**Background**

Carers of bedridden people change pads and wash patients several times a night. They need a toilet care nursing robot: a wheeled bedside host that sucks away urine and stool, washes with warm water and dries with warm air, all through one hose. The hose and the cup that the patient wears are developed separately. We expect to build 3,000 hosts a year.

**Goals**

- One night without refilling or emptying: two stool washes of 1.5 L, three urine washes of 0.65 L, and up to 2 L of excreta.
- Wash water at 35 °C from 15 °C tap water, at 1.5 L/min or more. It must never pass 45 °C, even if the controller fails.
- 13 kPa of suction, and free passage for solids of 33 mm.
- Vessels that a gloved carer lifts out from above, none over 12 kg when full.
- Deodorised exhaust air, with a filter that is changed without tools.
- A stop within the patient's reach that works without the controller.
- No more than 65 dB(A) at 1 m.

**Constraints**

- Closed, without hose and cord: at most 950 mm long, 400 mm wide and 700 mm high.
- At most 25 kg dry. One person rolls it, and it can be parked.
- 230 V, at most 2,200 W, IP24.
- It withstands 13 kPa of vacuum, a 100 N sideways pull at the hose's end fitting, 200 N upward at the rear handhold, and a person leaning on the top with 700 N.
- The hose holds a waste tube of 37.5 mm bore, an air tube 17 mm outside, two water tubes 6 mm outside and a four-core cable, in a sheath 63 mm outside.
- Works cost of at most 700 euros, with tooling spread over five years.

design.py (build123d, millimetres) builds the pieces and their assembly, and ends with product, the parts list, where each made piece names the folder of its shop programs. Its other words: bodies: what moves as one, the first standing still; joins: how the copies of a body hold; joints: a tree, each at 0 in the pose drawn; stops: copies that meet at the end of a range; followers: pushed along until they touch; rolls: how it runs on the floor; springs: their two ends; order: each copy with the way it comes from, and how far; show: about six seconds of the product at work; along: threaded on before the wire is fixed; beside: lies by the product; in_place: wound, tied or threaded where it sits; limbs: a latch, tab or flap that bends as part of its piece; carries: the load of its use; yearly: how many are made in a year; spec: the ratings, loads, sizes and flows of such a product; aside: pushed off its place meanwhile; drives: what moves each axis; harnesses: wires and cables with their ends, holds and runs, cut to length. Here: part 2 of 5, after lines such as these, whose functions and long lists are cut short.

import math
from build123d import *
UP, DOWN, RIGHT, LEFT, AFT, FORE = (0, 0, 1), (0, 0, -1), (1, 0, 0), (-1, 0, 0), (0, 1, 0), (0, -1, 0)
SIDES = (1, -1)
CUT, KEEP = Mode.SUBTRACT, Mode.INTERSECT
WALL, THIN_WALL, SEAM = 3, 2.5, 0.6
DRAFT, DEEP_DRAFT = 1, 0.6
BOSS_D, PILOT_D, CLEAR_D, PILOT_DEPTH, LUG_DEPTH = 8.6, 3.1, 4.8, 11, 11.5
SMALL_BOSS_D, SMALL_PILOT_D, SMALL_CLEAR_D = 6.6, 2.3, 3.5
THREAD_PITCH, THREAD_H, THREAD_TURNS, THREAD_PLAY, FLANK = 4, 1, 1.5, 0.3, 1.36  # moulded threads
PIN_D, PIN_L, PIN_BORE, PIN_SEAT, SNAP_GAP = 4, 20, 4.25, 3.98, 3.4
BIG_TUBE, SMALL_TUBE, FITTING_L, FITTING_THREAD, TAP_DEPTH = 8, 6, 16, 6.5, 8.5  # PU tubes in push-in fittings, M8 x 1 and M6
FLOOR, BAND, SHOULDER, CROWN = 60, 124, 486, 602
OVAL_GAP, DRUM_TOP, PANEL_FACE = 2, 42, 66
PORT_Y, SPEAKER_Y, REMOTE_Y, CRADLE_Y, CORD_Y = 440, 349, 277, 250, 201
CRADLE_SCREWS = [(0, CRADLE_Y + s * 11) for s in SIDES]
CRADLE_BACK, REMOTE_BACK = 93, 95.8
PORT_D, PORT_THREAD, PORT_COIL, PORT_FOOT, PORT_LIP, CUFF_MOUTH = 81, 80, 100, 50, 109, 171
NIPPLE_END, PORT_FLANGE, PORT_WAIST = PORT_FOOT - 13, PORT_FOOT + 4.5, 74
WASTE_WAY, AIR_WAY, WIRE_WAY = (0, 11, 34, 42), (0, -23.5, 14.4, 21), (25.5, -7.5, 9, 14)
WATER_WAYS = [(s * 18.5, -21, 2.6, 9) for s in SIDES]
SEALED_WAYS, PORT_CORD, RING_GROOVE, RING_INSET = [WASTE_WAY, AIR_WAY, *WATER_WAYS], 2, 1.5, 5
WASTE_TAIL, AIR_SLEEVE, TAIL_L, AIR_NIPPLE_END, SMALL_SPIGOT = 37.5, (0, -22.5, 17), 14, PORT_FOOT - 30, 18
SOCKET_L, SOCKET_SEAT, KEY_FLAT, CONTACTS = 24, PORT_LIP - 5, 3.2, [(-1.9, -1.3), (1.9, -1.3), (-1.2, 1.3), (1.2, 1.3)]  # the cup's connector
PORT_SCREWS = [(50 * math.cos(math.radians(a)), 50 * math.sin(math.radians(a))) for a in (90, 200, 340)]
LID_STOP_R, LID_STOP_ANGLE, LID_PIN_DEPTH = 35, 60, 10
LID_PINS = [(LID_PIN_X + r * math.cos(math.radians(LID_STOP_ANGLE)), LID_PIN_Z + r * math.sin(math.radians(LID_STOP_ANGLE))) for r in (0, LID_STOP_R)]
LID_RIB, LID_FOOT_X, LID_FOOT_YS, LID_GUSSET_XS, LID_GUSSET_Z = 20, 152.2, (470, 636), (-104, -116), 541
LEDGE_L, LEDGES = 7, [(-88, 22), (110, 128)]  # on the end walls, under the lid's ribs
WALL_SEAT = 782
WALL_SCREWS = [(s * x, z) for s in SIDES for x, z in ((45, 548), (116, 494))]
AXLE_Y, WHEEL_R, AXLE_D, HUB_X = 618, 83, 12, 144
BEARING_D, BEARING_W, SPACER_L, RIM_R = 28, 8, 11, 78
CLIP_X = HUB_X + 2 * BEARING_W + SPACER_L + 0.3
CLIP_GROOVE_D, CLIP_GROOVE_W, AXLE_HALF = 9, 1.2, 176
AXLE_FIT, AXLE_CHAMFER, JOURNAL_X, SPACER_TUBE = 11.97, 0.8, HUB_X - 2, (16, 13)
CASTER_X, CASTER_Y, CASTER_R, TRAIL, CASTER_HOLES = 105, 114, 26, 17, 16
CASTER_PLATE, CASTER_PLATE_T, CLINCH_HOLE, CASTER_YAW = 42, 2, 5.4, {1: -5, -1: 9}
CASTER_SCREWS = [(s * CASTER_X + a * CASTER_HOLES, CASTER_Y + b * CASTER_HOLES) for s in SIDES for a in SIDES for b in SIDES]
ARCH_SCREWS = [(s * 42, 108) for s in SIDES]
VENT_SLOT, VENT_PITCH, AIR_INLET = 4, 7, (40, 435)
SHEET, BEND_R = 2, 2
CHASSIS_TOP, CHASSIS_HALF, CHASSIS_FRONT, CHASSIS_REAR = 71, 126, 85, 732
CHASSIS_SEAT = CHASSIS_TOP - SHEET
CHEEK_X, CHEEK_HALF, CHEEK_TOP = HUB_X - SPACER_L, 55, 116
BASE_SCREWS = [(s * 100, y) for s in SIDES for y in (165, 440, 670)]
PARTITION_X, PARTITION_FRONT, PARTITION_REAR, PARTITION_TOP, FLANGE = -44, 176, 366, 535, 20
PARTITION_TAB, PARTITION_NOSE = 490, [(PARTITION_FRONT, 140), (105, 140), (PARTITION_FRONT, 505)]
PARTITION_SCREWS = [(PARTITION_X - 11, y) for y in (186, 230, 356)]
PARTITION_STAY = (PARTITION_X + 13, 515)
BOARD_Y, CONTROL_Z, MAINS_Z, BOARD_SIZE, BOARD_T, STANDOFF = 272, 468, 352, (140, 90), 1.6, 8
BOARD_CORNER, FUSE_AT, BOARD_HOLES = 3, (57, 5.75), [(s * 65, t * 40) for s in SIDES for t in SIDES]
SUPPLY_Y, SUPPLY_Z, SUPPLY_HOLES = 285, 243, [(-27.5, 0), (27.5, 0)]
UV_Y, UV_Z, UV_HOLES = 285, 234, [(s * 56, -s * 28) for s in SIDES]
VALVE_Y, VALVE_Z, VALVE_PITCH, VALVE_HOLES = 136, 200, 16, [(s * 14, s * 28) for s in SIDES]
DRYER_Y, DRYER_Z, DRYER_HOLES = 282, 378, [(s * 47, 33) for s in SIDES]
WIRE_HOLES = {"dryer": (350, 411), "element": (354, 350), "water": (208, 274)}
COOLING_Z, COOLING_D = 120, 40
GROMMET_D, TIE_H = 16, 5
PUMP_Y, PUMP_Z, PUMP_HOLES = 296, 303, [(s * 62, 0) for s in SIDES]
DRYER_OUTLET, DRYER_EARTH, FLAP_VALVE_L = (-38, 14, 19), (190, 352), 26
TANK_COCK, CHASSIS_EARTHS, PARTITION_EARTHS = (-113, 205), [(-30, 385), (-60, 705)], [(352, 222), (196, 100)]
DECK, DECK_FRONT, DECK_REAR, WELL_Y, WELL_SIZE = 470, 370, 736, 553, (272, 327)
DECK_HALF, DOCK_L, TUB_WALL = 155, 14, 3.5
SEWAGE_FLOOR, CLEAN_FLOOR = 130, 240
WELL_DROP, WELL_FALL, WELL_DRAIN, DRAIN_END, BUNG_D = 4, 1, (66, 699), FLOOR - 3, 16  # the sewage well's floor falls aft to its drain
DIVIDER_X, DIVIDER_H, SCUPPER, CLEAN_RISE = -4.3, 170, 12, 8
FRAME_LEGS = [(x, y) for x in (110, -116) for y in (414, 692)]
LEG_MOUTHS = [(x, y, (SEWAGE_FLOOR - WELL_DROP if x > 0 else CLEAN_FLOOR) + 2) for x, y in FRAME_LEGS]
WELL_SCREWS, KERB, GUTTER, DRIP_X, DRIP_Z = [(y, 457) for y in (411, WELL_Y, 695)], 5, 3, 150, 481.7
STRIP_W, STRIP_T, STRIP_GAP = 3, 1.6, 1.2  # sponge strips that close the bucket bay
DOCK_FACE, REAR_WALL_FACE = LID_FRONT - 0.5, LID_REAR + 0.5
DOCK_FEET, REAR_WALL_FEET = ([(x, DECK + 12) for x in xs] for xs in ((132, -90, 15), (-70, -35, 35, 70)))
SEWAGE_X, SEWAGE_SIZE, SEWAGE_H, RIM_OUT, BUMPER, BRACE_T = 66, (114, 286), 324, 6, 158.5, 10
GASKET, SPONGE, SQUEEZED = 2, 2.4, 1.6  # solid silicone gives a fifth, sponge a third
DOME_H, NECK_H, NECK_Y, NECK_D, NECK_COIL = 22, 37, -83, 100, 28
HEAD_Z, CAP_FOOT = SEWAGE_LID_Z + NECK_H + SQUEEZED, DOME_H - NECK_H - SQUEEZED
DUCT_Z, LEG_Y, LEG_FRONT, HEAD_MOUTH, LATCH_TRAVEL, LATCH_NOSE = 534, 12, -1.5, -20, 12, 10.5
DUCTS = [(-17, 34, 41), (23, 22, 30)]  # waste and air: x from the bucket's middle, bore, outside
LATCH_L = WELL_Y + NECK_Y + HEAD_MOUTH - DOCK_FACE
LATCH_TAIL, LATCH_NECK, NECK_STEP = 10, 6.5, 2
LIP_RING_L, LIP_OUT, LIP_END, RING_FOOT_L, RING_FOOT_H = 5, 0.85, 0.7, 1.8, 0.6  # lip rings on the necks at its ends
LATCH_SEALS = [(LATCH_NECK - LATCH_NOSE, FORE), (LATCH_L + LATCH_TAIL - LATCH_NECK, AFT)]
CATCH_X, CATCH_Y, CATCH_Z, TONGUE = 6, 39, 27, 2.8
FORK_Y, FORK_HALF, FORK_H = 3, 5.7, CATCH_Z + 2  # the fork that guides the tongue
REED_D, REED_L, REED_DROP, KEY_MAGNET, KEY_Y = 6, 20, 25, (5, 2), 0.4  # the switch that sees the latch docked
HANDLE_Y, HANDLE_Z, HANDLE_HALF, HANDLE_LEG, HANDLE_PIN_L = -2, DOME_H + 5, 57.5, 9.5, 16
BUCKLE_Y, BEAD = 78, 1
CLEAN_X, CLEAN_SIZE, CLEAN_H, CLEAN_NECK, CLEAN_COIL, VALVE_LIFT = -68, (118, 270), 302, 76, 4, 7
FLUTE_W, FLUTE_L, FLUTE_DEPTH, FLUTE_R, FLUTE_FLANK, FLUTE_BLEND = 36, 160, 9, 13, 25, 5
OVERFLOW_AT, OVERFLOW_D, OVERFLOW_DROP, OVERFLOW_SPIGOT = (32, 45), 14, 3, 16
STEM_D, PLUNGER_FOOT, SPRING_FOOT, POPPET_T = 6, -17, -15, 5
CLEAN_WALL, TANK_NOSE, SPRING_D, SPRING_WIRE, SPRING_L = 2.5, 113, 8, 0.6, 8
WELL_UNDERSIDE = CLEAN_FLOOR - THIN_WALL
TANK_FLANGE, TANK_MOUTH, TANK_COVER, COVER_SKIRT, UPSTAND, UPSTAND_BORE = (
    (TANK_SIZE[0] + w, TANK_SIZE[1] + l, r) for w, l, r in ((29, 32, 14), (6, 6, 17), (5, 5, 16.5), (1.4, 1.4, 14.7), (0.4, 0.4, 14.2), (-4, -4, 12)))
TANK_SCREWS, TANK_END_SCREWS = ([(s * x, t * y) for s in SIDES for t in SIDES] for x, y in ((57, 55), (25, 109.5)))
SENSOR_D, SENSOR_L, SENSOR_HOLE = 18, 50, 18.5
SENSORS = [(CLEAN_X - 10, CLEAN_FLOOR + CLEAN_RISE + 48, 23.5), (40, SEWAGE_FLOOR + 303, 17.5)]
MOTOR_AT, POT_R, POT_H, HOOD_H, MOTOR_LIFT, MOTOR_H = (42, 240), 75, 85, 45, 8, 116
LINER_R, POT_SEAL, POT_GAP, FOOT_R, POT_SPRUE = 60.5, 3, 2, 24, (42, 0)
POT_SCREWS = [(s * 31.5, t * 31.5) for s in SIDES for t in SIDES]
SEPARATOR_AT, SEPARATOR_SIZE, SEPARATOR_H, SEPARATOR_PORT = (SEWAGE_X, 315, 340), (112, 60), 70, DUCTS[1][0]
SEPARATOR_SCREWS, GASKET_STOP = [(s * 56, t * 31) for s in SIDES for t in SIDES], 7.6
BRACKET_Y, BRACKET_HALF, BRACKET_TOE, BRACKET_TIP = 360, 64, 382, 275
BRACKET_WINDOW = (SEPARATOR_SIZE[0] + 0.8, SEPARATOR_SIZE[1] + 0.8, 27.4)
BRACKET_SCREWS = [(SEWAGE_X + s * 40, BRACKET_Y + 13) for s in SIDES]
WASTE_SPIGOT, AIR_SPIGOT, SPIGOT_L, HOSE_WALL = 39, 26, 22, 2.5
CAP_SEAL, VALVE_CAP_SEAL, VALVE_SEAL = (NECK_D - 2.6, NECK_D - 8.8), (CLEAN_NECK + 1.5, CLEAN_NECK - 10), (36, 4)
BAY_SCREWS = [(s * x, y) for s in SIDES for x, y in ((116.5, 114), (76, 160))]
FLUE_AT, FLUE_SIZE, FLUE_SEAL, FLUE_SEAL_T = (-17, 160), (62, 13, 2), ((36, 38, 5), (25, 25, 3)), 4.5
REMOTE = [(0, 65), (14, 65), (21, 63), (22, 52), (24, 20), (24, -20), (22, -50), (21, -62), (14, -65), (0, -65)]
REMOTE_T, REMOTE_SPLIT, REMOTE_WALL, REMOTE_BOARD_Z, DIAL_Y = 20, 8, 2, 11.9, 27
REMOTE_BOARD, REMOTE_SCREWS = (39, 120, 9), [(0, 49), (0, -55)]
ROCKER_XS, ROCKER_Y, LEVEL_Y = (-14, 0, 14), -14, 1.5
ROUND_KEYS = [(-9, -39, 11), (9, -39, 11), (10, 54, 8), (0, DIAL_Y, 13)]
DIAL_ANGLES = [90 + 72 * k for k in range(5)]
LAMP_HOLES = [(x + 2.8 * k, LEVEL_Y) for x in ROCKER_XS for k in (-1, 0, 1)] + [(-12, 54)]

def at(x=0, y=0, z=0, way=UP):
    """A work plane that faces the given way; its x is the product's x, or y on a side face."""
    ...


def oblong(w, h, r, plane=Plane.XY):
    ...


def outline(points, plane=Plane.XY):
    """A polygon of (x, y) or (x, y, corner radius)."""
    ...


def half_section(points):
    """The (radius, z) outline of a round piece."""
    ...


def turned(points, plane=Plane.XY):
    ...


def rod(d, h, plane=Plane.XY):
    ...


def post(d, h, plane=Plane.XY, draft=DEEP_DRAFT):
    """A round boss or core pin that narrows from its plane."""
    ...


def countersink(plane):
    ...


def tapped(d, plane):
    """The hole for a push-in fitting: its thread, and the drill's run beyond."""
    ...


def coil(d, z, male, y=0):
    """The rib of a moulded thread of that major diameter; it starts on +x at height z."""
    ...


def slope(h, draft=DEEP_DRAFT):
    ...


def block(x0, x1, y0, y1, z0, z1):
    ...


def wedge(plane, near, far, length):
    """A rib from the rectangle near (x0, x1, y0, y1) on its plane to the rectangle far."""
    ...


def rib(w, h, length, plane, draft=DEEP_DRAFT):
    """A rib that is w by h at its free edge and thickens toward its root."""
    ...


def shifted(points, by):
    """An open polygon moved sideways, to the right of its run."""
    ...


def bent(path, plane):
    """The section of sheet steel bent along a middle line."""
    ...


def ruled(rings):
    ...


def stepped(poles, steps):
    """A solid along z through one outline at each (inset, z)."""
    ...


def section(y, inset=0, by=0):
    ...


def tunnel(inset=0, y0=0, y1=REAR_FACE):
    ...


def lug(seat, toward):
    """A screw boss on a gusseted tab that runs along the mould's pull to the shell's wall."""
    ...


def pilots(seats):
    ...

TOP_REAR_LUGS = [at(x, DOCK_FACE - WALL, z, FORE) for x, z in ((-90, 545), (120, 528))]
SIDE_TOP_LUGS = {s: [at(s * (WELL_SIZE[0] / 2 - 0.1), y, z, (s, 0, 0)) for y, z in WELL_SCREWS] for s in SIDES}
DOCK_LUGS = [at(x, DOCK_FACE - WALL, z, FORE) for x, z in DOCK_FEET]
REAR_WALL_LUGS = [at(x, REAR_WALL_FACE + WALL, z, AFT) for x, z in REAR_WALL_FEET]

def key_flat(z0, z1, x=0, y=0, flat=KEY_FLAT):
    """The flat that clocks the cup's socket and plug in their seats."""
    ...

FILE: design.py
def make_port(drilled=True):
    """Threaded socket with the waste, air and two water spigots, and the flatted wire hole that holds the cup's socket and locates the hose."""
    floor, back, r = PORT_FOOT + WALL, PORT_FOOT - SPIGOT_L, PORT_THREAD / 2
    with BuildPart() as port:
        revolve(half_section([(0, PORT_FOOT), (56, PORT_FOOT), (55.9, PORT_FLANGE), (r + 0.5, PORT_FLANGE), (r + 0.08, PORT_COIL - 6),
                              (r - THREAD_H + 0.08, PORT_COIL - 5), (r - THREAD_H - 0.06, PORT_LIP), (36.5, PORT_LIP), (35.95, floor), (0, floor)]), Axis.Z)
        add(coil(PORT_THREAD, PORT_COIL, True))
        x, y, bore, d = WASTE_WAY
        add(turned([(0, back), (19.2, back), (19.5, PORT_FOOT), (d / 2 + 0.5, PORT_FOOT), (d / 2 - 0.1, PORT_LIP), (0, PORT_LIP)], at(x, y)))
        add(turned([(0, back), (bore / 2, back), (bore / 2 + 0.85, PORT_LIP), (0, PORT_LIP)], at(x, y)), mode=CUT)
        for way in [AIR_WAY, WIRE_WAY] + WATER_WAYS:
            x, y, bore, d = way
            nipple, low = (SMALL_SPIGOT / 2 + 0.2, AIR_NIPPLE_END) if way is AIR_WAY else (5.5 if way in WATER_WAYS else d / 2 - 0.2, NIPPLE_END)
            tip = SOCKET_SEAT if way is WIRE_WAY else PORT_LIP
            add(turned([(0, low), (nipple - slope(PORT_FOOT - low), low), (nipple, PORT_FOOT), (d / 2 + 0.5, PORT_FOOT), (d / 2 - 0.1, tip), (0, tip)], at(x, y)))
            add(turned([(0, low), (bore / 2 + slope(PORT_WAIST - low), low), (bore / 2, PORT_WAIST), (bore / 2 + 0.35, PORT_LIP), (0, PORT_LIP)], at(x, y)), mode=CUT)
        add(key_flat(PORT_WAIST, SOCKET_SEAT, *WIRE_WAY[:2]))
        add([post(CLEAR_D, PORT_FLANGE - PORT_FOOT, at(x, y, PORT_FLANGE, DOWN)) for x, y in PORT_SCREWS], mode=CUT)
        if drilled:
            add([tapped(SMALL_TUBE, at(x, y, NIPPLE_END)) for x, y, _, _ in WATER_WAYS], mode=CUT)
    return port.part


def make_hose_cuff():
    """The hose's end. Each socket but the wires' has an O-ring in a groove of its floor, which the collar draws onto the spigot's tip by a quarter.
    The hose's waste tube is bonded over the tail, its other lines into their sleeves, and its sheath into the mouth; hose, cup and pants are left off"""
    top, mouth = PORT_LIP + WALL, PORT_LIP - 12
    sleeves = [AIR_SLEEVE, WIRE_WAY[:3]] + [(*way[:2], SMALL_TUBE) for way in WATER_WAYS]
    chain = [WATER_WAYS[1], AIR_WAY, WATER_WAYS[0], WIRE_WAY, WASTE_WAY, AIR_WAY]  # neighbours, joined by webs
    with BuildPart() as cuff:
        revolve(half_section([(0, PORT_LIP), (38.5, PORT_LIP), (38.5, top), (35.3, top), (34.6, CUFF_MOUTH, 2.2), (32.2, CUFF_MOUTH), (31.6, top), (0, top)]), Axis.Z)
        add([post(d + 3.4, PORT_LIP - mouth, at(x, y, PORT_LIP, DOWN)) for x, y, _, d in SEALED_WAYS + [WIRE_WAY]])
        for a, b in ((Vector(*a[:2]), Vector(*b[:2])) for a, b in zip(chain, chain[1:])):
            add(rib((b - a).length, 7, PORT_LIP - mouth, Plane((a + b) / 2 + (0, 0, mouth), x_dir=b - a, z_dir=UP)))
        add([post(WASTE_TAIL, TAIL_L, at(*WASTE_WAY[:2], top))] + [post(d + 3.6, TAIL_L, at(x, y, top)) for x, y, d in sleeves])
        add([post(WASTE_WAY[2] + 0.3, TAIL_L, at(*WASTE_WAY[:2], top + TAIL_L, DOWN))] + [post(d + 0.3, TAIL_L, at(x, y, top + TAIL_L, DOWN)) for x, y, d in sleeves], mode=CUT)
        for way in SEALED_WAYS + [WIRE_WAY]:
            x, y, bore, d = way
            r, lip = d / 2, (d - RING_INSET) / 2 + 0.1
            groove = [(r + 0.13, PORT_LIP + RING_GROOVE), (lip + 0.02, PORT_LIP + RING_GROOVE), (lip, PORT_LIP)] if way in SEALED_WAYS else [(r + 0.15, PORT_LIP)]
            inner = min(bore / 2, lip - 1) if way in SEALED_WAYS else bore / 2
            add(turned([(0, mouth), (r + 0.7, mouth), (r + 0.26, mouth + 1.2), *groove, (inner - 0.05, PORT_LIP), (inner, top), (0, top)], at(x, y)), mode=CUT)
        add(key_flat(PORT_LIP, top + TAIL_L, *WIRE_WAY[:2]) & rod(WIRE_WAY[2] + 1, CUFF_MOUTH, at(*WIRE_WAY[:2])))
    return cuff.part


def make_hose_collar():
    """Locking nut with six stepped grip ribs; its skirt covers the port."""
    foot, seat, r = PANEL_FACE + 1, PORT_LIP + WALL, PORT_THREAD / 2
    with BuildPart() as collar:
        revolve(half_section([(41.2, foot), (44.6, foot), (44, seat + 1, 3), (39.3, seat + 6), (38.4, CUFF_MOUTH - 14, 2), (35.4, CUFF_MOUTH - 13), (35.9, seat),
                              (r + 0.1, seat), (r + 0.3, PORT_LIP - 18), (40.9, PORT_LIP - 19)]), Axis.Z)
        add(coil(PORT_THREAD, PORT_COIL - FLANK, False))
        grip = [wedge(at(z=seat + 3), (37.5, 41, -6.4, 6.4), (37.5, 40, -6, 6), 34), wedge(at(z=seat + 3), (37.5, 42, -7.2, 7.2), (37.5, 41.6, -7, 7), 11)]
        add([part.rotate(Axis.Z, 60 * k - 22) for part in grip for k in range(6)])
    return collar.part


# ---- Remote and its cradle


def cradle_room(z0=REMOTE_BACK, z1=REMOTE_BACK + REMOTE_T + 2):
    """The pocket that the remote drops into."""
    foot = REMOTE_Y - 64.45
    return Solid.make_loft([outline([(-24.7, foot + 110), (-23.5, foot, 12.5), (23.5, foot, 12.5), (24.7, foot + 110)],
                                    Plane((0, 0, z - s * foot * 0.01), x_dir=RIGHT, z_dir=(0, -s * 0.01, 1))).outer_wire() for z, s in ((z0, -1), (z1, 1))], True)


def make_cradle():
    """Pocket with two wings and an open floor between them, on a hollow stand-off."""
    foot, top, front = REMOTE_Y - 68, REMOTE_Y + 4, REMOTE_BACK + REMOTE_T + 4.8
    with BuildPart() as cradle:
        extrude(outline([(-26.6, top, 2), (-26, foot, 15.5), (26, foot, 15.5), (26.6, top, 2)], at(z=CRADLE_BACK)), front - CRADLE_BACK, taper=DRAFT)
        fillet([e for e in cradle.edges().group_by(Axis.Z)[-1]], 1.2)
        extrude(oblong(38, 44, 5, at(0, CRADLE_Y, CRADLE_BACK, DOWN)), CRADLE_BACK - PANEL_FACE, taper=DEEP_DRAFT)
        extrude(oblong(33.6, 39.6, 3, at(0, CRADLE_Y, PANEL_FACE)), CRADLE_BACK - PANEL_FACE, taper=DEEP_DRAFT, mode=CUT)
        add([post(BOSS_D, CRADLE_BACK - PANEL_FACE, at(x, y, CRADLE_BACK, DOWN)) for x, y in CRADLE_SCREWS])
        add([post(PILOT_D + 0.1, 25, at(x, y, PANEL_FACE)) for x, y in CRADLE_SCREWS], mode=CUT)
        add(cradle_room(), mode=CUT)
        mouth = [(16, foot + 3), (16, top - 34), (21, top - 16), (24, top - 4), (24, top + 1)]
        extrude(outline(mouth + [(-x, y) for x, y in mouth[::-1]], at(z=front - 4)), 4, taper=-3, mode=CUT)
        add(rib(18, 12, REMOTE_T + 4, at(0, foot, REMOTE_BACK + 1), DRAFT), mode=CUT)
    return cradle.part


def key_faces(grow, z):
    """Outlines of the stop key, five program keys, three rockers, two mode keys and the power key."""
    with BuildSketch(at(z=z)) as keys:
        with Locations((0, DIAL_Y)):
            Circle(17.5 + grow)
            Circle(9 - grow, mode=CUT)
            with PolarLocations(13, 5, DIAL_ANGLES[0] + 36):
                Rectangle(14, 2.6 - 2 * grow, mode=CUT)
        with Locations([(x, ROCKER_Y) for x in ROCKER_XS]):
            SlotOverall(23 + 2 * grow, 7.5 + 2 * grow, rotation=90)
        for x, y, d in ROUND_KEYS:
            with Locations((x, y)):
                Circle(d / 2 + grow)
    return keys.sketch


def make_remote_front():
    inside = REMOTE_T - REMOTE_WALL
    seat = REMOTE_BOARD_Z + BOARD_T
    with BuildPart() as shell:
        add(stepped(REMOTE, [(0, REMOTE_SPLIT), (0.2, inside), (0.6, REMOTE_T - 0.6), (1.8, REMOTE_T)]))
        add(stepped(REMOTE, [(REMOTE_WALL, REMOTE_SPLIT - 1), (REMOTE_WALL + 0.2, inside)]), mode=CUT)
        add([post(5, inside - seat, at(x, y, inside, DOWN)) for x, y in REMOTE_SCREWS])
        add([rod(1.7, 5.4, at(x, y, seat)) for x, y in REMOTE_SCREWS], mode=CUT)
        extrude(key_faces(0.25, inside), REMOTE_WALL, mode=CUT)
        add([rod(1.6, REMOTE_WALL, at(x, y, inside)) for x, y in LAMP_HOLES], mode=CUT)
        add(rod(6, 8, at(0, 60, REMOTE_SPLIT, AFT)), mode=CUT)
    return shell.part


def make_remote_back():
    with BuildPart() as shell:
        add(stepped(REMOTE, [(2.4, 0), (0.8, 0.8), (0.15, 2.6), (0, REMOTE_SPLIT)]))
        add(stepped(REMOTE, [(REMOTE_WALL + 0.3, REMOTE_WALL), (REMOTE_WALL, REMOTE_SPLIT + 1)]), mode=CUT)
        for x, y in REMOTE_SCREWS:
            add(post(8, REMOTE_BOARD_Z - 1, at(x, y, 1)))
            add([post(5.2, REMOTE_BOARD_Z - 3.2, at(x, y)), rod(2.5, REMOTE_BOARD_Z, at(x, y))], mode=CUT)
        add(rod(6, 8, at(0, 60, REMOTE_SPLIT, AFT)), mode=CUT)
    return shell.part


def make_keypad():
    """Silicone mat that grips the two screw posts and stands 0.4 over the board's switches."""
    top = REMOTE_T - REMOTE_WALL
    with BuildPart() as pad:
        extrude(oblong(*REMOTE_BOARD, at(z=top, way=DOWN)), 2.2)
        extrude(key_faces(0, top), REMOTE_WALL + 1)
        add([rod(d, 3, at(x, y, top, DOWN)) for d, holes in ((4.7, REMOTE_SCREWS), (1.6, LAMP_HOLES)) for x, y in holes], mode=CUT)
    return pad.part


def make_remote_board():
    with BuildPart() as board:
        extrude(oblong(*REMOTE_BOARD), BOARD_T)
        add([rod(2.7, BOARD_T, at(x, y)) for x, y in REMOTE_SCREWS], mode=CUT)
    return board.part


# ---- Rear wheels: z runs outward from the hub's inner face


def make_wheel_hub():
    length = 2 * BEARING_W + SPACER_L
    r, floor = BEARING_D / 2 - 0.08, BEARING_D / 2 - 0.15
    with BuildPart() as hub:
        revolve(half_section([(r + 0.5, 0), (16.8, 0), (17, 12), (75.2, 12), (75.4, 3), (RIM_R - 0.2, 3), (RIM_R, 13.5), (RIM_R - 0.3, 36, 0.8),
                              (74.7, 36), (74.6, 28.5), (75.2, 28.35), (75.1, 25), (74.9, 15), (17, 15), (16.8, length), (r + 0.5, length), (r, length - 0.5),
                              (floor, length - BEARING_W), (12.9, length - BEARING_W), (12.8, 13.5), (12.9, BEARING_W), (floor, BEARING_W), (r, 0.5)]), Axis.Z)
        spokes = [rib(60, 1.6, 9, at(46, 0, 4)), rib(60, 1.6, 9, at(46, 0, 23, DOWN))]
        add([spoke.rotate(Axis.Z, 45 * k) for spoke in spokes for k in range(8)])
    return hub.part


def make_tyre():
    with BuildPart() as tyre:
        revolve(half_section([(RIM_R - 0.2, 3), (WHEEL_R - 0.3, 3, 3), (WHEEL_R, 13.5), (WHEEL_R - 0.5, 33, 3.5), (RIM_R - 0.26, 33), (RIM_R, 13.5)]), Axis.Z)
    return tyre.part


def make_wheel_cap():
    """Grey disc with a dished middle; its bead snaps into the rim."""
    with BuildPart() as cap:
        revolve(half_section([(0, 35), (40, 35), (42, 36.2), (74.4, 35.8), (74.5, 28.35), (75.03, 28.25), (75.05, 27.9), (74.3, 25), (72.8, 25), (72.6, 33.8), (42.5, 34.2),
                              (40.5, 33), (0, 33)]), Axis.Z)
    return cap.part


# ---- Casters: the swivel axis is z, the floor z = 0


def make_caster_plate():
    with BuildPart() as plate:
        extrude(oblong(CASTER_PLATE, CASTER_PLATE, 5, at(z=FLOOR, way=DOWN)), CASTER_PLATE_T)
        add([rod(26, 5, at(z=FLOOR, way=DOWN)), rod(8, 28, at(z=FLOOR, way=DOWN)), rod(10, 2, at(z=FLOOR - 28))])
        add([rod(5, CASTER_PLATE_T, at(s * CASTER_HOLES, t * CASTER_HOLES, FLOOR, DOWN)) for s in SIDES for t in SIDES], mode=CUT)
    return plate.part


def make_caster_fork():
    """Hood, web and brake tab of a twin-wheel caster."""
    with BuildPart() as fork:
        add(rod(2 * CASTER_R + 5, 40, at(-20, -TRAIL, CASTER_R, RIGHT)))
        add(rod(2 * CASTER_R + 1.4, 40, at(-20, -TRAIL, CASTER_R, RIGHT)), mode=CUT)
        split(bisect_by=at(z=CASTER_R - 2))
        add([rod(40, 14, at(-7, -TRAIL, CASTER_R, RIGHT)), block(-7, 7, -TRAIL - 27, 0, CASTER_R - 2, CASTER_R + 8), rod(14.6, 29, at(z=FLOOR - 5, way=DOWN))])
        extrude(outline([(-41, 38), (-45, 38), (-47, 46, 5), (-56, 50), (-55, 52.5), (-42, 49), (-36, 46)], at(-7, way=RIGHT)), 14)
        add([rod(8.1, 28, at(z=FLOOR, way=DOWN)), rod(10.2, 2.2, at(z=FLOOR - 28.1)), rod(6.1, 20, at(-10, -TRAIL, CASTER_R, RIGHT))], mode=CUT)
    return fork.part


def make_caster_wheels():
    half = [(3, 7.5), (CASTER_R, 7.5, 1), (CASTER_R, 23, 2.5), (23, 23), (22.5, 24), (9, 24.3), (8.6, 23.6), (8, 23.6), (7.6, 24.5), (0, 24.5)]
    with BuildPart() as wheels:
        revolve(half_section(half + [(p[0], -p[1], *p[2:]) for p in half[::-1]]), Axis.Z)
    return wheels.part


# ---- Steel: chassis, axle, partition and bracket


def around(centre, offsets):
    return [(centre[0] + x, centre[1] + y) for x, y in offsets]


CHASSIS_HOLES = ([(*p, PILOT_D) for p in BASE_SCREWS + FRAME_LEGS + PARTITION_SCREWS + BRACKET_SCREWS + BAY_SCREWS + around(MOTOR_AT, POT_SCREWS)]
                 + [(*p, CLINCH_HOLE) for p in CASTER_SCREWS] + [(*TANK_COCK, 13.5), (*WELL_DRAIN, BUNG_D + 7)] + [(*p, 4) for p in CHASSIS_EARTHS]
                 + [(*p, 8) for p in around(MOTOR_AT, [POT_SPRUE])]  # room for the pot's sprue mark
                 + [(*AIR_INLET, 56), (*MOTOR_AT, COOLING_D), (CLEAN_X + OVERFLOW_AT[0], WELL_Y + OVERFLOW_AT[1], OVERFLOW_D + 7)])
CHEEK_HOLES = [(AXLE_Y + y, z, PILOT_D) for y, z in ARCH_SCREWS] + [(AXLE_Y, WHEEL_R, AXLE_D + 0.2)]
STANDOFFS = [(BOARD_Y + y, middle + z) for middle in (CONTROL_Z, MAINS_Z) for y, z in BOARD_HOLES]
PARTITION_HOLES = ([(*p, PILOT_D) for p in around((UV_Y, UV_Z), UV_HOLES) + around((VALVE_Y, VALVE_Z), VALVE_HOLES) + around((DRYER_Y, DRYER_Z), DRYER_HOLES)
                    + around((PUMP_Y, PUMP_Z), PUMP_HOLES)]
                   + [(*p, 4.2) for p in STANDOFFS] + [(*p, SMALL_CLEAR_D) for p in around((SUPPLY_Y, SUPPLY_Z), SUPPLY_HOLES)]
                   + [(*p, GROMMET_D) for p in WIRE_HOLES.values()] + [(*p, 4) for p in PARTITION_EARTHS + [DRYER_EARTH]] + [(MOTOR_AT[1], COOLING_Z, COOLING_D)])


def make_chassis():
    """Floor plate between casters and axle; every unit is screwed to it."""
    x, z = CHEEK_X - SHEET / 2, CHASSIS_TOP - SHEET / 2
    with BuildPart() as plate:
        extrude(oblong(2 * CHASSIS_HALF, CHASSIS_REAR - CHASSIS_FRONT, 4, at(0, (CHASSIS_FRONT + CHASSIS_REAR) / 2, CHASSIS_SEAT)), SHEET)
        extrude(bent([(-x, CHEEK_TOP), (-x, z), (x, z), (x, CHEEK_TOP)], at(0, AXLE_Y + CHEEK_HALF, 0, FORE)), 2 * CHEEK_HALF)
        add([rod(d, SHEET, at(x, y, CHASSIS_SEAT)) for x, y, d in CHASSIS_HOLES], mode=CUT)
        extrude(oblong(*FLUE_SIZE, at(*FLUE_AT, CHASSIS_SEAT)), SHEET, mode=CUT)
        add([rod(d, 2 * CHEEK_X, at(-CHEEK_X, y, z, RIGHT)) for y, z, d in CHEEK_HOLES], mode=CUT)
    return plate.part


def make_partition():
    """Upright plate from bulkhead to tub: boards and supply hang on its left, all that carries pumped water on its right."""
    x, top = PARTITION_X + SHEET / 2, at(z=PARTITION_TOP)
    stay = DOCK_FACE - WALL - SHEET / 2
    with BuildPart() as plate:
        extrude(bent([(PARTITION_X - FLANGE, CHASSIS_TOP + SHEET / 2), (x, CHASSIS_TOP + SHEET / 2), (x, PARTITION_TOP)], at(0, PARTITION_REAR, 0, FORE)),
                PARTITION_REAR - PARTITION_FRONT)
        extrude(bent([(x, PARTITION_REAR), (x, stay), (PARTITION_X + SHEET + FLANGE, stay)], top), PARTITION_TAB - PARTITION_TOP)
        extrude(outline(PARTITION_NOSE, at(PARTITION_X, way=RIGHT)), SHEET)
        add([rod(d, SHEET, at(PARTITION_X, y, z, RIGHT)) for y, z, d in PARTITION_HOLES], mode=CUT)
        add([rod(CLEAR_D, SHEET, at(x, y, CHASSIS_TOP)) for x, y in PARTITION_SCREWS], mode=CUT)
        add(rod(PILOT_D, SHEET, at(PARTITION_STAY[0], DOCK_FACE - WALL, PARTITION_STAY[1], FORE)), mode=CUT)
    return plate.part


def make_separator_bracket():
    x, y, z = SEPARATOR_AT
    low, high = CHASSIS_TOP + SHEET / 2, z - SHEET / 2
    with BuildPart() as bracket:
        extrude(bent([(BRACKET_TOE, low), (BRACKET_Y, low), (BRACKET_Y, high), (BRACKET_TIP, high)], at(x - BRACKET_HALF, way=RIGHT)), 2 * BRACKET_HALF)
        extrude(oblong(*BRACKET_WINDOW, at(x, y, z, DOWN)), SHEET, mode=CUT)
        add([rod(PILOT_D, SHEET, at(*p, z, DOWN)) for p in around((x, y), SEPARATOR_SCREWS)], mode=CUT)
        add([rod(CLEAR_D, SHEET, at(*p, CHASSIS_TOP)) for p in BRACKET_SCREWS], mode=CUT)
    return bracket.part


def make_axle():
    r, root = AXLE_FIT / 2, CLIP_GROOVE_D / 2
    half = [(AXLE_D / 2, JOURNAL_X - 0.5), (r, JOURNAL_X), (r, CLIP_X), (root, CLIP_X), (root, CLIP_X + CLIP_GROOVE_W), (r, CLIP_X + CLIP_GROOVE_W),
            (r, AXLE_HALF - AXLE_CHAMFER), (r - AXLE_CHAMFER, AXLE_HALF), (0, AXLE_HALF)]
    with BuildPart() as axle:
        revolve(half_section(half + [(x, -z) for x, z in half[::-1]]), Axis.Z)
    return axle.part


def tube(outside, bore, length):
    with BuildPart() as piece:
        with BuildSketch():
            Circle(outside / 2)
            Circle(bore / 2, mode=CUT)
        extrude(amount=length)
    return piece.part


def make_wheel_spacer():
    return tube(*SPACER_TUBE, SPACER_L)


# ---- Frame with the bucket wells, and the two walls that carry the lid


def on_well(x, z, side=-1):
    """A place on the outside of the tub's drafted front or rear wall."""
    return Plane((x, WELL_Y + side * (WELL_SIZE[1] / 2 - slope(DECK - z)), z), x_dir=RIGHT, z_dir=(0, side, -slope(1)))

def make_frame(drilled=True):
    """One deep tub under a deck with a kerb all round: the sewage bucket stands low on the right, the clean bucket over the tank on the left, both on ribs.
    Spills run round the upstand of the tank's mouth, through the divider's scupper and down the sewage well's floor to its drain."""
    w, l = WELL_SIZE
    top, depth = at(0, WELL_Y, DECK, DOWN), DECK - SEWAGE_FLOOR + 20
    floor = Plane((0, WELL_Y - l / 2, SEWAGE_FLOOR - WELL_DROP), x_dir=RIGHT, z_dir=(0, slope(1, WELL_FALL), 1))
    tray = REAR_WALL_FACE - DOCK_FACE + 2 * (WALL + GUTTER)
    sill, drain = (DECK_REAR - DECK_FRONT - tray) / 2, SEWAGE_FLOOR - WELL_DROP - DRAIN_END

    def step(inset):
        return rib(300, 500, 150, at(-152 - inset, WELL_Y, CLEAN_FLOOR - inset, DOWN))

    with BuildPart() as room:
        extrude(oblong(w - 2 * TUB_WALL, l - 2 * TUB_WALL, 10, top), depth, taper=DEEP_DRAFT)
        split(bisect_by=floor)
        add([step(0), rib(1.2, l, DIVIDER_H + 1, at(DIVIDER_X, WELL_Y - SCUPPER - 2 * TUB_WALL, CLEAN_FLOOR + DIVIDER_H, DOWN), 0.53)], mode=CUT)
        for x, foot_z, half in ((SEWAGE_X, SEWAGE_FLOOR - 11, SEWAGE_SIZE[1] / 2 - 2.3), (CLEAN_X, CLEAN_FLOOR - 1, CLEAN_SIZE[1] / 2 + 1)):  # locating ribs with ramps
            for foot in (at(x + dx, WELL_Y + s * (half + 30), foot_z) for s in SIDES for dx in (-30, 30)):
                add([wedge(foot, (-1.55, 1.55, -30, 30), (-0.95, 0.95, -29.4, 29.4), 64), wedge(foot.offset(64), (-0.95, 0.95, -29.4, 29.4), (-0.6, 0.6, -3, 3), 36)], mode=CUT)
        for foot in (at(SEWAGE_SIZE[0] / 2 - slope(SEWAGE_H) + 0.3, s * 112, SEWAGE_FLOOR - 11) for s in SIDES):  # ribs that centre the bucket on the dock
            guide = [wedge(foot, (0, 24, -1.55, 1.55), (0.65, 24, -0.95, 0.95), 64), wedge(foot.offset(64), (0.65, 24, -0.95, 0.95), (16, 24, -0.6, 0.6), 36)]
            add([Pos(SEWAGE_X, WELL_Y) * part.rotate(Axis.Z, turn) for part in guide for turn in (0, 180)], mode=CUT)
        add([rib(1.8, 230, 12, at(SEWAGE_X + s * 44, WELL_Y, SEWAGE_FLOOR, DOWN)) for s in SIDES], mode=CUT)
        add([rib(1.8, 20, CLEAN_RISE + 1, at(CLEAN_X + dx, WELL_Y + s * 114, CLEAN_FLOOR + CLEAN_RISE, DOWN)) for s in SIDES for dx in (-38, 0, 38)], mode=CUT)
        add([post(BUNG_D + 5, 12, at(x, y, z - 12)) for x, y, z in LEG_MOUTHS], mode=CUT)
        extrude(oblong(*UPSTAND, at(CLEAN_X, WELL_Y, CLEAN_FLOOR)), CLEAN_RISE - THIN_WALL, taper=DRAFT, mode=CUT)
    with BuildPart() as deck:
        extrude(oblong(2 * DECK_HALF, DECK_REAR - DECK_FRONT, 4, at(0, WELL_Y, DECK - WALL)), WALL + KERB, taper=DEEP_DRAFT)
        extrude(oblong(2 * DECK_HALF - 4.6, tray, 1, at(0, WELL_Y, DECK + KERB, DOWN)), KERB, taper=DRAFT, mode=CUT)
        extrude([oblong(2 * (DECK_HALF - THIN_WALL), sill - 2 * THIN_WALL, 1.5, at(0, WELL_Y + s * (tray + sill) / 2, DECK - WALL)) for s in SIDES], KERB, taper=DRAFT, mode=CUT)
    with BuildPart() as lugs:
        add([part for seat in DOCK_LUGS + REAR_WALL_LUGS for part in lug(seat, DOWN)])
        split(bisect_by=at(z=DECK + KERB - 1))
    with BuildPart() as frame:
        extrude(oblong(w, l, 13.5, top), depth, taper=DEEP_DRAFT)
        split(bisect_by=floor.offset(-THIN_WALL))
        add(step(THIN_WALL), mode=CUT)
        add([post(BUNG_D + 6, z - 2 - CHASSIS_TOP, at(x, y, z - 2, DOWN)) for x, y, z in LEG_MOUTHS])
        add([deck.part, lugs.part, post(BUNG_D + 4 + 2 * slope(drain), drain, at(*WELL_DRAIN, DRAIN_END + drain, DOWN))])
        add(room.part, mode=CUT)
        add([post(BUNG_D, z - CHASSIS_TOP - WALL, at(x, y, z, DOWN)) for x, y, z in LEG_MOUTHS], mode=CUT)
        add(post(BUNG_D + 2 * slope(drain), drain, at(*WELL_DRAIN, DRAIN_END + drain, DOWN)), mode=CUT)
        extrude(oblong(*UPSTAND_BORE, at(CLEAN_X, WELL_Y, WELL_UNDERSIDE + CLEAN_RISE, DOWN)), CLEAN_RISE, taper=DRAFT, mode=CUT)
        seats = [at(x, y, CHASSIS_TOP) for x, y in FRAME_LEGS] + [at(*p, WELL_UNDERSIDE) for p in around((CLEAN_X, WELL_Y), TANK_SCREWS)]
        add([rod(CLEAR_D, WALL, seat) for seat in seats] + [countersink(at(*p, WELL_UNDERSIDE)) for p in around((CLEAN_X, WELL_Y), TANK_END_SCREWS)], mode=CUT)
        add(pilots(DOCK_LUGS + REAR_WALL_LUGS), mode=CUT)
        if drilled:
            add([rod(SENSOR_HOLE, TUB_WALL + 2, on_well(x, z).offset(-TUB_WALL - 1)) for x, z, _ in SENSORS], mode=CUT)
            add([rod(CLEAR_D, TUB_WALL + 1, seat.offset(-TUB_WALL - 1)) for s in SIDES for seat in SIDE_TOP_LUGS[s]], mode=CUT)
    return frame.part


def end_wall(face, out, screws):
    """An arched wall inside the deck's kerb, with ledges for the lid, gusseted bosses for its pivot and stop pins, and weep notches for the gutter behind it."""
    seats = [at(x, face, z, (0, out, 0)) for x, z in LID_PINS]
    tip, back = face - out * LEDGE_L, face + out * WALL
    with BuildPart() as ledges:
        add(ruled([section(y, inset) for y, inset in sorted([(face, LID_RIB + 0.05), (tip, LID_RIB + 0.2)])]))
        add(ruled([section(y, inset) for y, inset in sorted([(face + out, LID_RIB + 3.7), (tip - out, LID_RIB + 2.2)])]), mode=CUT)
        add(Compound([rib(x1 - x0, 150, LEDGE_L + 2, at((x0 + x1) / 2, tip - out, DECK + 75, (0, out, 0)), 2) for x0, x1 in LEDGES]), mode=KEEP)
    with BuildPart() as wall:
        add([tunnel(WALL + STRIP_GAP, *sorted((face, back))), *ledges.solids()])
        split(bisect_by=at(z=DECK))
        add([block(s * x0, s * x1, face, back, DECK, DECK + h) for s in SIDES for x0, x1, h in ((DECK_HALF - 2.8, 200, KERB), (106, 114, 1.5))], mode=CUT)
        for seat in seats:
            gusset = wedge(seat.offset(1), (0, 24, -1.1, 1.1), (0, 6, -0.9, 0.9), LID_PIN_DEPTH + 1)
            add([post(BOSS_D + 1, LID_PIN_DEPTH + 2.5, seat), gusset.rotate(Axis(seat.origin, FORE), LID_STOP_ANGLE - 90)])
            add(turned([(0, 0), (2.5, 0), (PIN_SEAT / 2, 0.5), (PIN_SEAT / 2, LID_PIN_DEPTH), (0, LID_PIN_DEPTH)], seat), mode=CUT)
        add([rod(CLEAR_D, WALL, at(x, face, z, (0, out, 0))) for x, z in screws], mode=CUT)
    return wall.part


def make_dock_wall():
    """Front wall of the bucket bay: two sockets for the latch, with hose spigots behind them."""
    screws = DOCK_FEET + [PARTITION_STAY] + [(seat.origin.X, seat.origin.Z) for seat in TOP_REAR_LUGS]
    with BuildPart() as wall:
        add(end_wall(DOCK_FACE, -1, screws))
        for (x, bore, d), spigot in zip(DUCTS, (WASTE_SPIGOT, AIR_SPIGOT)):
            axis, floor, end = at(SEWAGE_X + x, DOCK_FACE, DUCT_Z, FORE), LATCH_NOSE + 0.6, DOCK_L + SPIGOT_L
            add(turned([(0, 0), (d / 2 + 2.9, 0), (d / 2 + 2.7, DOCK_L), (spigot / 2 + 0.1, DOCK_L), (spigot / 2 - 0.15, end), (0, end)], axis))
            add(turned([(0, 0), (d / 2 + 1.6, 0), (d / 2 + 0.25, 2.2), (d / 2 + 0.15, floor), (bore / 2, floor), (bore / 2 + 0.25, end), (0, end)], axis), mode=CUT)
        add(post(REED_D + 4, 14, at(SEWAGE_X + CATCH_X, DOCK_FACE, DUCT_Z - REED_DROP, FORE)))
        add(post(REED_D + 0.35, 12, at(SEWAGE_X + CATCH_X, DOCK_FACE - 14, DUCT_Z - REED_DROP, AFT)), mode=CUT)
        extrude(oblong(12.4, 2 * TONGUE + 0.4, 0.5, at(SEWAGE_X + CATCH_X, DOCK_FACE, DUCT_Z + CATCH_Z, FORE)), WALL, mode=CUT)
    return wall.part


def make_rear_wall():
    """Rear wall of the bucket bay; four deep pockets reach the rear cover's bosses."""
    depth = WALL_SEAT - REAR_WALL_FACE
    with BuildPart() as wall:
        add(end_wall(REAR_WALL_FACE, 1, REAR_WALL_FEET))
        for x, z in WALL_SCREWS:
            mouth = at(x, REAR_WALL_FACE, z, AFT)
            add(post(15.5, depth, mouth))
            add([post(11, depth - WALL, mouth), rod(CLEAR_D, depth, mouth)], mode=CUT)
    return wall.part


def make_wall_seal():
    """Sponge strip over an end wall's arch, from kerb to kerb"""
    with BuildPart() as strip:
        add(tunnel(WALL + STRIP_GAP - STRIP_T, 0, STRIP_W))
        add(tunnel(WALL + STRIP_GAP, -1, STRIP_W + 1), mode=CUT)
        split(bisect_by=at(z=DECK + KERB))
    return strip.part


def make_deck_seal():
    """Sponge strip between the deck's kerb and a side panel"""
    with BuildPart() as strip:
        extrude(oblong(DECK_REAR - DECK_FRONT - 10, STRIP_W, 0), STRIP_T)
    return strip.part


# ---- Sewage bucket: z = 0 under its floor; the lid's pieces have z = 0 under the lid's flange


def make_sewage_bucket():
    w, l = SEWAGE_SIZE
    mouth = at(z=SEWAGE_H, way=DOWN)

    def flutes(grow):
        side = Plane((w / 2 - slope(SEWAGE_H) - 2 - grow, 0, 0), x_dir=AFT, z_dir=(1, 0, -slope(1)))
        faces = [outline([(y - 36 - grow, -5), (y + 36 + grow, -5), (y + 31 + grow, 245 + grow, 20 + grow), (y - 31 - grow, 245 + grow, 20 + grow)], side) for y in (-62, 62)]
        return [Solid.extrude(face, side.z_dir * 12).rotate(Axis.Z, turn) for face in faces for turn in (0, 180)]

    with BuildPart() as room:
        extrude(oblong(w - 2 * WALL, l - 2 * WALL, 17, mouth), SEWAGE_H - WALL, taper=DEEP_DRAFT)
        add(flutes(WALL), mode=CUT)
        add([rib(10, 1.2, 170, at(s * (w / 2 - 4), t * (BRACE_T / 2 + 2.5), 170, DOWN), 0.55) for s in SIDES for t in SIDES], mode=CUT)  # guides of the brace
    with BuildPart() as flange:
        extrude(rim(RIM_OUT, SEWAGE_H, DOWN), WALL + BEAD, taper=DRAFT)
        extrude(rim(RIM_OUT - 2, SEWAGE_H - WALL, DOWN), BEAD, mode=CUT)
        extrude(oblong(30, 2 * BUMPER, 4, mouth), WALL)  # bears on the well when suction pulls the head
    with BuildPart() as bucket:
        extrude(oblong(w, l, 20, mouth), SEWAGE_H, taper=DEEP_DRAFT)
        add(flutes(0), mode=CUT)
        add(flange.part)
        add(room.part, mode=CUT)
    return bucket.part


def make_bucket_brace():
    """Drop-in ladder that holds the bucket's long walls apart under 13 kPa; waste runs through its windows"""
    half = [(SEWAGE_SIZE[0] / 2 - WALL - 0.3 - slope(SEWAGE_H - z), z, 3) for z in (WALL, SEWAGE_H - 7)]
    face = outline(half + [(-x, z, r) for x, z, r in half[::-1]], at(y=BRACE_T / 2, way=FORE))
    windows = [at(0, BRACE_T / 2, 160 + 101 * k, FORE) for k in (-1, 0, 1)]
    with BuildPart() as brace:
        extrude(face, BRACE_T, taper=DRAFT)
        extrude(Pos(0, -THIN_WALL) * Face(face.outer_wire().offset_2d(-2.2)), BRACE_T, dir=FORE, taper=-DRAFT, mode=CUT)
        extrude([oblong(78, 85, 14, window) for window in windows], BRACE_T, taper=DRAFT)
        extrude([oblong(74, 81, 12, window) for window in windows], BRACE_T, taper=DRAFT, mode=CUT)
    return brace.part


def rim(grow, z=0, way=UP):
    return oblong(SEWAGE_SIZE[0] + 2 * grow, SEWAGE_SIZE[1] + 2 * grow, 20 + grow, at(z=z, way=way))


def make_sewage_lid():
    """Domed lid with a threaded neck, and two lugs for the handle over the full bucket's centre."""
    r = NECK_D / 2
    with BuildPart() as lid:
        extrude(rim(RIM_OUT), WALL, taper=DRAFT)
        extrude(rim(-3.4), DOME_H, taper=DRAFT)
        fillet(lid.edges().group_by(Axis.Z)[-1], 3)
        extrude(rim(-3.4, way=DOWN), 6, taper=4)
        extrude([oblong(2, 60, 0.9, at(s * (SEWAGE_SIZE[0] / 2 + RIM_OUT - 1.6), t * BUCKLE_Y, 0, DOWN)) for s in SIDES for t in SIDES], SQUEEZED)  # stops beside the seal
        extrude(rim(-5.9, -6), DOME_H + 6 - WALL, taper=DRAFT, mode=CUT)
        add(turned([(0, DOME_H - 1), (r + 0.12, DOME_H - 1), (r + 0.08, DOME_H + 2), (r - THREAD_H + 0.06, DOME_H + 3), (r - THREAD_H - 0.06, NECK_H), (0, NECK_H)], at(0, NECK_Y)))
        add(coil(NECK_D, NECK_COIL, True, NECK_Y))
        add(post(NECK_D - 8, NECK_H - 10, at(0, NECK_Y, 10)), mode=CUT)
        add(rib(2.6, 3, NECK_H - DOME_H + WALL, at(0, NECK_Y + NECK_D / 2 - 5, DOME_H - WALL)))  # key for the head
        add([rib(3.6, 10, 12, at(s * (HANDLE_HALF - HANDLE_LEG - 2.3), HANDLE_Y, HANDLE_Z + 5, DOWN)) for s in SIDES])
        add(rod(PIN_BORE, 2 * HANDLE_HALF, at(-HANDLE_HALF, HANDLE_Y, HANDLE_Z, RIGHT)), mode=CUT)
    return lid.part


def make_lid_ring():
    with BuildPart() as gasket:
        extrude(rim(2), SPONGE)
        extrude(rim(-3), SPONGE, mode=CUT)
    return gasket.part


def make_cap_seal():
    return tube(*CAP_SEAL, SPONGE)


def make_buckle():
    """Clip over both flanges, with a thumb tab; x = 0 at their edge."""
    under, over = -SQUEEZED - WALL - BEAD, WALL
    with BuildPart() as buckle:
        profile = [(0.2, under), (-2, under), (-2.05, under + 0.9), (-3, under + 0.9), (-5.5, under - 0.3), (-5.5, under - 2), (0.2, under - 2), (0.2, -24), (2.4, -24),
                   (2.4, over + 2), (-5, over + 2), (-5, over), (0.2, over)]
        sections = [outline(shifted(profile + profile[:2], by)[1:-1], at(y=y, way=FORE)) for y, by in ((-20, -0.2), (0, 0), (20, -0.2))]
        loft(sections, ruled=True)
    return buckle.part


def make_bucket_handle():
    """Bail of channel section for a gloved hand; it lies flat, and its hinge is the y axis."""
    def bail(start, wall, h):
        inset = wall + slope(h, DRAFT)
        a, b, x = HANDLE_HALF - inset, HANDLE_HALF - HANDLE_LEG + inset, start + inset
        half = [(x, a), (54 - inset, a, 18 - inset)], [(x, b), (40 + inset, b, 7 + inset)]
        outer, inner = ([(p[0], -p[1], *p[2:]) for p in side] + side[::-1] for side in half)
        return outline(outer + inner[::-1], at(z=DOME_H - HANDLE_Z + h))

    with BuildPart() as handle:
        loft([bail(-5.15, 0, h) for h in (0, 10)], ruled=True)
        loft([bail(4.8, 2.4, h) for h in (0, 7.4)], ruled=True, mode=CUT)
        extrude(outline([(-6, -6), (0, -6), (0, -5), (-2, -4.5), (-3.5, -3.5), (-4.5, -2), (-5, 0), (-5, 6), (-6, 6)], at(y=HANDLE_HALF, way=FORE)), 2 * HANDLE_HALF, mode=CUT)
        add(rod(PIN_SEAT, 2 * HANDLE_HALF, at(0, -HANDLE_HALF, 0, AFT)), mode=CUT)
    return handle.part


def knurled(r, z0, z1, count):
    """Grip ribs round a cap."""
    grip = wedge(at(z=z0, way=UP if z1 > z0 else DOWN), (r - 1.5, r + 1.3, -2, 2), (r - 1.5, r + 0.9, -1.6, 1.6), abs(z1 - z0))
    return [grip.rotate(Axis.Z, 360 * (k + 0.5) / count) for k in range(count)]


def make_sewage_cap():
    """Ring nut that clamps the head to the neck and stops on the lid, which sets the head's height; z = 0 under the head's disc."""
    r = NECK_D / 2
    with BuildPart() as cap:
        revolve(half_section([(r + 0.35, CAP_FOOT), (r + 4.4, CAP_FOOT), (r + 4.4, CAP_FOOT + 2), (r + 3, CAP_FOOT + 2), (r + 2.7, 2 * WALL, 2), (46.5, 2 * WALL), (46.5, WALL), (r + 0.02, WALL)]), Axis.Z)
        add(knurled(r + 2.9, CAP_FOOT + 2, 3, 24) + [coil(NECK_D, NECK_COIL - FLANK - NECK_H - SQUEEZED, False)])
    return cap.part


def head_sockets(grow=0):
    depth = LEG_Y - HEAD_MOUTH
    return [turned([(0, -1), (r + 1.3, -1), (r + 0.3, 1.4), (r + 0.01, depth), (0, depth)], at(x, HEAD_MOUTH, DUCT_Z - HEAD_Z, AFT))
            for x, r in ((x, d / 2 + grow) for x, _, d in DUCTS)]


def make_connecting_head():
    """Disc with two elbows: waste in, air out. The sockets stay closed all round for the whole stroke of the latch's lip rings."""
    high = DUCT_Z - HEAD_Z

    def dome(r, z0, plane):
        return turned([(0, z0), (r + slope(high + r - z0), z0), (r, high + r, r - 0.3), (0, high + r)], plane)

    def plan(x0, x1, inset):
        return outline([(x0, HEAD_MOUTH - 0.5 + inset), (x1, HEAD_MOUTH - 0.5 + inset), (x1, LEG_Y - inset), (x0, LEG_Y - inset)])

    sleeves = [post(d + 5.2, LEG_Y - HEAD_MOUTH + 1, at(x, LEG_Y, high, FORE)) for x, _, d in DUCTS]
    with BuildPart() as pockets:
        extrude([plan(-38, 4.5, 3), plan(7, 38.5, 3)], high - WALL, taper=DEEP_DRAFT)
        add(sleeves, mode=CUT)
    with BuildPart() as legs:
        add([dome(d / 2 + 0.7, 0, at(x, LEG_Y)) for x, _, d in DUCTS])
        split(bisect_by=Plane((0, LEG_FRONT, high - 20), z_dir=(0, 1, -slope(1))))
    with BuildPart() as head:
        extrude(plan(-40.7, 41.2, 0), high, taper=DEEP_DRAFT)
        add(sleeves + [dome(d / 2 + 3.2, 1, at(x, LEG_Y)) for x, _, d in DUCTS])
        split(bisect_by=Plane((0, HEAD_MOUTH, high - 22), z_dir=(0, 1, -slope(1))))
        r = NECK_D / 2
        revolve(half_section([(0, 0), (r - 6.6, 0), (r - 6.4, -5), (r - 5, -5), (r - 4.5, -2.5), (r - 4.4, 0), (r - 1.4, 0), (r - 1.5, WALL), (0, WALL)]), Axis.Z)
        add(rib(1.6, 58, 30, at(5.8, LEG_Y - 4, -30)))  # keeps the falling waste from the air outlet
        add([pockets.part, legs.part], mode=CUT)
        add(head_sockets() + [rib(3.2, 6, 5, at(0, r - 5, 0, DOWN), 2)], mode=CUT)
    return head.part


def make_latch():
    """Twin tube with ribbed flanks that slides out of the head into the dock; y = 0 at the dock's face. It bears only beside its lip rings, so that it can cock
    to follow the bucket's height; each ring's foot is caught in a groove, behind the seamless neck on which it seals.
    The tab under it holds the magnet with one pole toward the reed's end, and the fork on it keeps the tongue in line with the dock's slot."""
    end, last = LATCH_L + LATCH_TAIL, LATCH_L - LATCH_TRAVEL
    (front, _), (rear, _) = LATCH_SEALS
    prong = wedge(Plane.XY, (FORK_HALF - slope(FORK_H), FORK_HALF + 11, -1.2, 1.2), (FORK_HALF, FORK_HALF + 3, -0.85, 0.85), FORK_H)
    with BuildPart() as latch:
        add(block(DUCTS[0][0], DUCTS[1][0], 0, last, -1.5, 1.5))
        add([post(10.4, CATCH_Z, at(CATCH_X, CATCH_Y)), rib(9, 3.2, REED_DROP + 4.5, at(CATCH_X, 1.95, -REED_DROP - 4.5))])
        add([Pos(CATCH_X, FORK_Y) * prong.rotate(Axis.Z, turn) for turn in (0, 180)])
        for (x, _, d), flank in zip(DUCTS, (-4, 4)):
            r, root = d / 2, d / 2 - NECK_STEP
            neck = [(r, -0.6), (r - 0.4, -0.25), (root - RING_FOOT_H, 0), (root - RING_FOOT_H, RING_FOOT_L - 0.1), (root, RING_FOOT_L), (root - 0.05, LATCH_NECK - 1), (root - 0.4, LATCH_NECK), (0, LATCH_NECK)]
            waist = [(r, -0.6), (r - 1, -0.1), (r - 1, rear - 4), (r, rear - 3)]
            add(turned([(a, front - y) for a, y in neck[::-1]] + waist + [(a, rear + y) for a, y in neck], at(x, way=AFT)))
            add([turned([(0, -1.6), (r - 2.5, -0.8), (r - 2.5, 0.8), (0, 1.6)], at(x + flank, last / 2 + 5 * k, 0, AFT)) for k in range(-3, 4)])
        for x, r in ((x, bore / 2) for x, bore, _ in DUCTS):
            add(turned([(0, -LATCH_NOSE), (r + 0.3, -LATCH_NOSE), (r, 1.5 - LATCH_NOSE), (r - 0.38, LATCH_L / 2), (r, end), (0, end)], at(x, way=AFT)), mode=CUT)
        add([post(PILOT_D, 14, at(CATCH_X, CATCH_Y, CATCH_Z, DOWN)), post(5.6, 13, at(CATCH_X, CATCH_Y, -1.5))], mode=CUT)
        add(magnet_pocket(), mode=CUT)
    return latch.part


def magnet_pocket(length=3):
    return rod(KEY_MAGNET[0] - 0.09, length, at(CATCH_X, KEY_Y + KEY_MAGNET[1], -REED_DROP, FORE))


def make_lip_ring(d):
    """Its lip stands 0.6 over the socket and points to the socket's mouth, so that suction presses it on; z = 0 at the latch's shoulder"""
    root, lip = d / 2 - NECK_STEP, d / 2 + LIP_OUT
    with BuildPart() as seal:
        foot = [(root - 0.3, RING_FOOT_L - 0.1), (root - RING_FOOT_H, RING_FOOT_L - 0.1), (root - RING_FOOT_H, 0), (root + 0.5, 0)]
        revolve(half_section([*foot, (root + 0.7, 3), (root + 1.2, 3), (lip - 0.6, LIP_END), (lip, LIP_END), (lip, LIP_END + 0.5), (root + 1.1, LIP_RING_L), (root - 0.3, LIP_RING_L)]), Axis.Z)
    return seal.part


def make_waste_ring():
    return make_lip_ring(DUCTS[0][2])


def make_air_ring():
    return make_lip_ring(DUCTS[1][2])


def make_latch_button():
    """Springy tongue whose barb hooks behind the dock wall; the button presses it free."""
    with BuildPart() as tongue:
        extrude(outline([(-8, 0), (CATCH_Y + 6, 0), (CATCH_Y + 6, TONGUE), (-WALL - 0.7, TONGUE), (-WALL - 0.7, TONGUE + 1.4), (-4.6, TONGUE + 1.4), (-8, TONGUE - 0.8)],
                        at(-5.5, way=RIGHT)), 11)
        add(rib(10.8, 60, TONGUE + 1.5, at(0, CATCH_Y / 2, TONGUE + 1.5, DOWN), DRAFT), mode=KEEP)
        add(post(10, 1.2, at(0, 12, TONGUE), 20))
        add(post(4.3, TONGUE, at(0, CATCH_Y)), mode=CUT)
    return tongue.part


# ---- Clean bucket, its valve and the heating tank: z = 0 under the bucket's feet


def clean_can(t):
    """The blown can, t inside its skin: it stands cap down, with a handle bar, and three deep flutes a side that keep the hanging water from drawing its walls in."""
    a, b = CLEAN_SIZE[0] / 2, CLEAN_SIZE[1] / 2

    def profile(x, i):
        corners = shifted([(0, 28), (72, 28), (82, 0), (b, 0), (b, CLEAN_H), (60, CLEAN_H), (54, CLEAN_H - 66), (0, CLEAN_H - 66)], -i)[1:-1]
        half = [(*p, r) for p, r in zip(corners, (8 + i, 16 - i, 18 - i, 22 - i, 16 - i, 38 + i))]
        return outline(half + [(-y, z, r) for y, z, r in half[::-1]], at(x, way=RIGHT))

    steps = shifted([(a, 20), (a, 11), (a - 3, 4), (a - 10, 1), (0, 0)], t)[1:-1]
    root = CLEAN_NECK / 2 - THREAD_H
    neck = shifted([(root, 0), (root, 26), (root + 7, 33)], -t)
    grip = [(75 + 0.3 * t, 62, 38), (50 + 0.3 * t, 34, 24)]
    grow = t * math.tan(math.radians(45 - FLUTE_FLANK / 2))
    flutes = [oblong(FLUTE_W + 2 * grow, FLUTE_L + 2 * grow, FLUTE_R + grow, at(s * (a - t), y, 127, (-s, 0, 0))) for s in SIDES for y in (-85, 0, 85)]
    with BuildPart() as body:
        loft([profile(x, i) for x, i in steps + [(0, t)] + [(-x, i) for x, i in steps[::-1]]], ruled=True)
        loft([oblong(w - 2 * t, h - 2 * t, 11.5 - t, at(0, y, CLEAN_H - 5 - h / 2, AFT)) for y, w, h in grip + [(-y, w, h) for y, w, h in grip[::-1]]], ruled=True)
        fillet(body.edges(Select.NEW), 1 + t)
        revolve(half_section([(0, 0), *neck, (0, 40)]), Axis.Z)
        extrude(flutes, FLUTE_DEPTH, taper=FLUTE_FLANK, mode=CUT)
        *_, floors, sides = body.faces().filter_by(Axis.X).group_by(lambda face: round(abs(face.center().X), 2))
        fillet([edge for face in sides for wire in face.inner_wires() for edge in wire.edges()], FLUTE_BLEND - t)
        fillet(floors.edges(), FLUTE_BLEND - CLEAN_WALL + t)
        if not t:
            add(coil(CLEAN_NECK, CLEAN_COIL, True))
    return body.part


def make_clean_bucket():
    with BuildPart() as bucket:
        add(clean_can(0))
        add(clean_can(CLEAN_WALL), mode=CUT)
    return bucket.part


def make_valve_cap():
    """Its three windows let air up as water runs down; the spout's end sets the level in the tank."""
    r, floor = CLEAN_NECK / 2, -SQUEEZED
    with BuildPart() as cap:
        revolve(half_section([(STEM_D / 2 + 0.25, floor), (r + 0.03, floor), (r + 0.31, 14.4), (r + 0.8, 15), (r + 4.2, 15), (r + 4.2, 13), (r + 2.9, 13), (r + 2.6, -4, 2), (18.2, -4), (17.9, -26),
                              (16.4, -26), (16.1, -4), (4.7, -4), (4.6, -7), (STEM_D / 2 + 0.15, -7)]), Axis.Z)
        add(knurled(r + 2.7, 13, -1, 20) + [coil(CLEAN_NECK, CLEAN_COIL + FLANK, False)])
        with BuildSketch(at(z=-4)):
            Circle(15.6)
            Circle(4.9, mode=CUT)
            with PolarLocations(10, 3):
                Rectangle(14, 2.4, mode=CUT)
        extrude(amount=4, mode=CUT)
    return cap.part


def make_valve_cap_seal():
    return tube(*VALVE_CAP_SEAL, SPONGE)
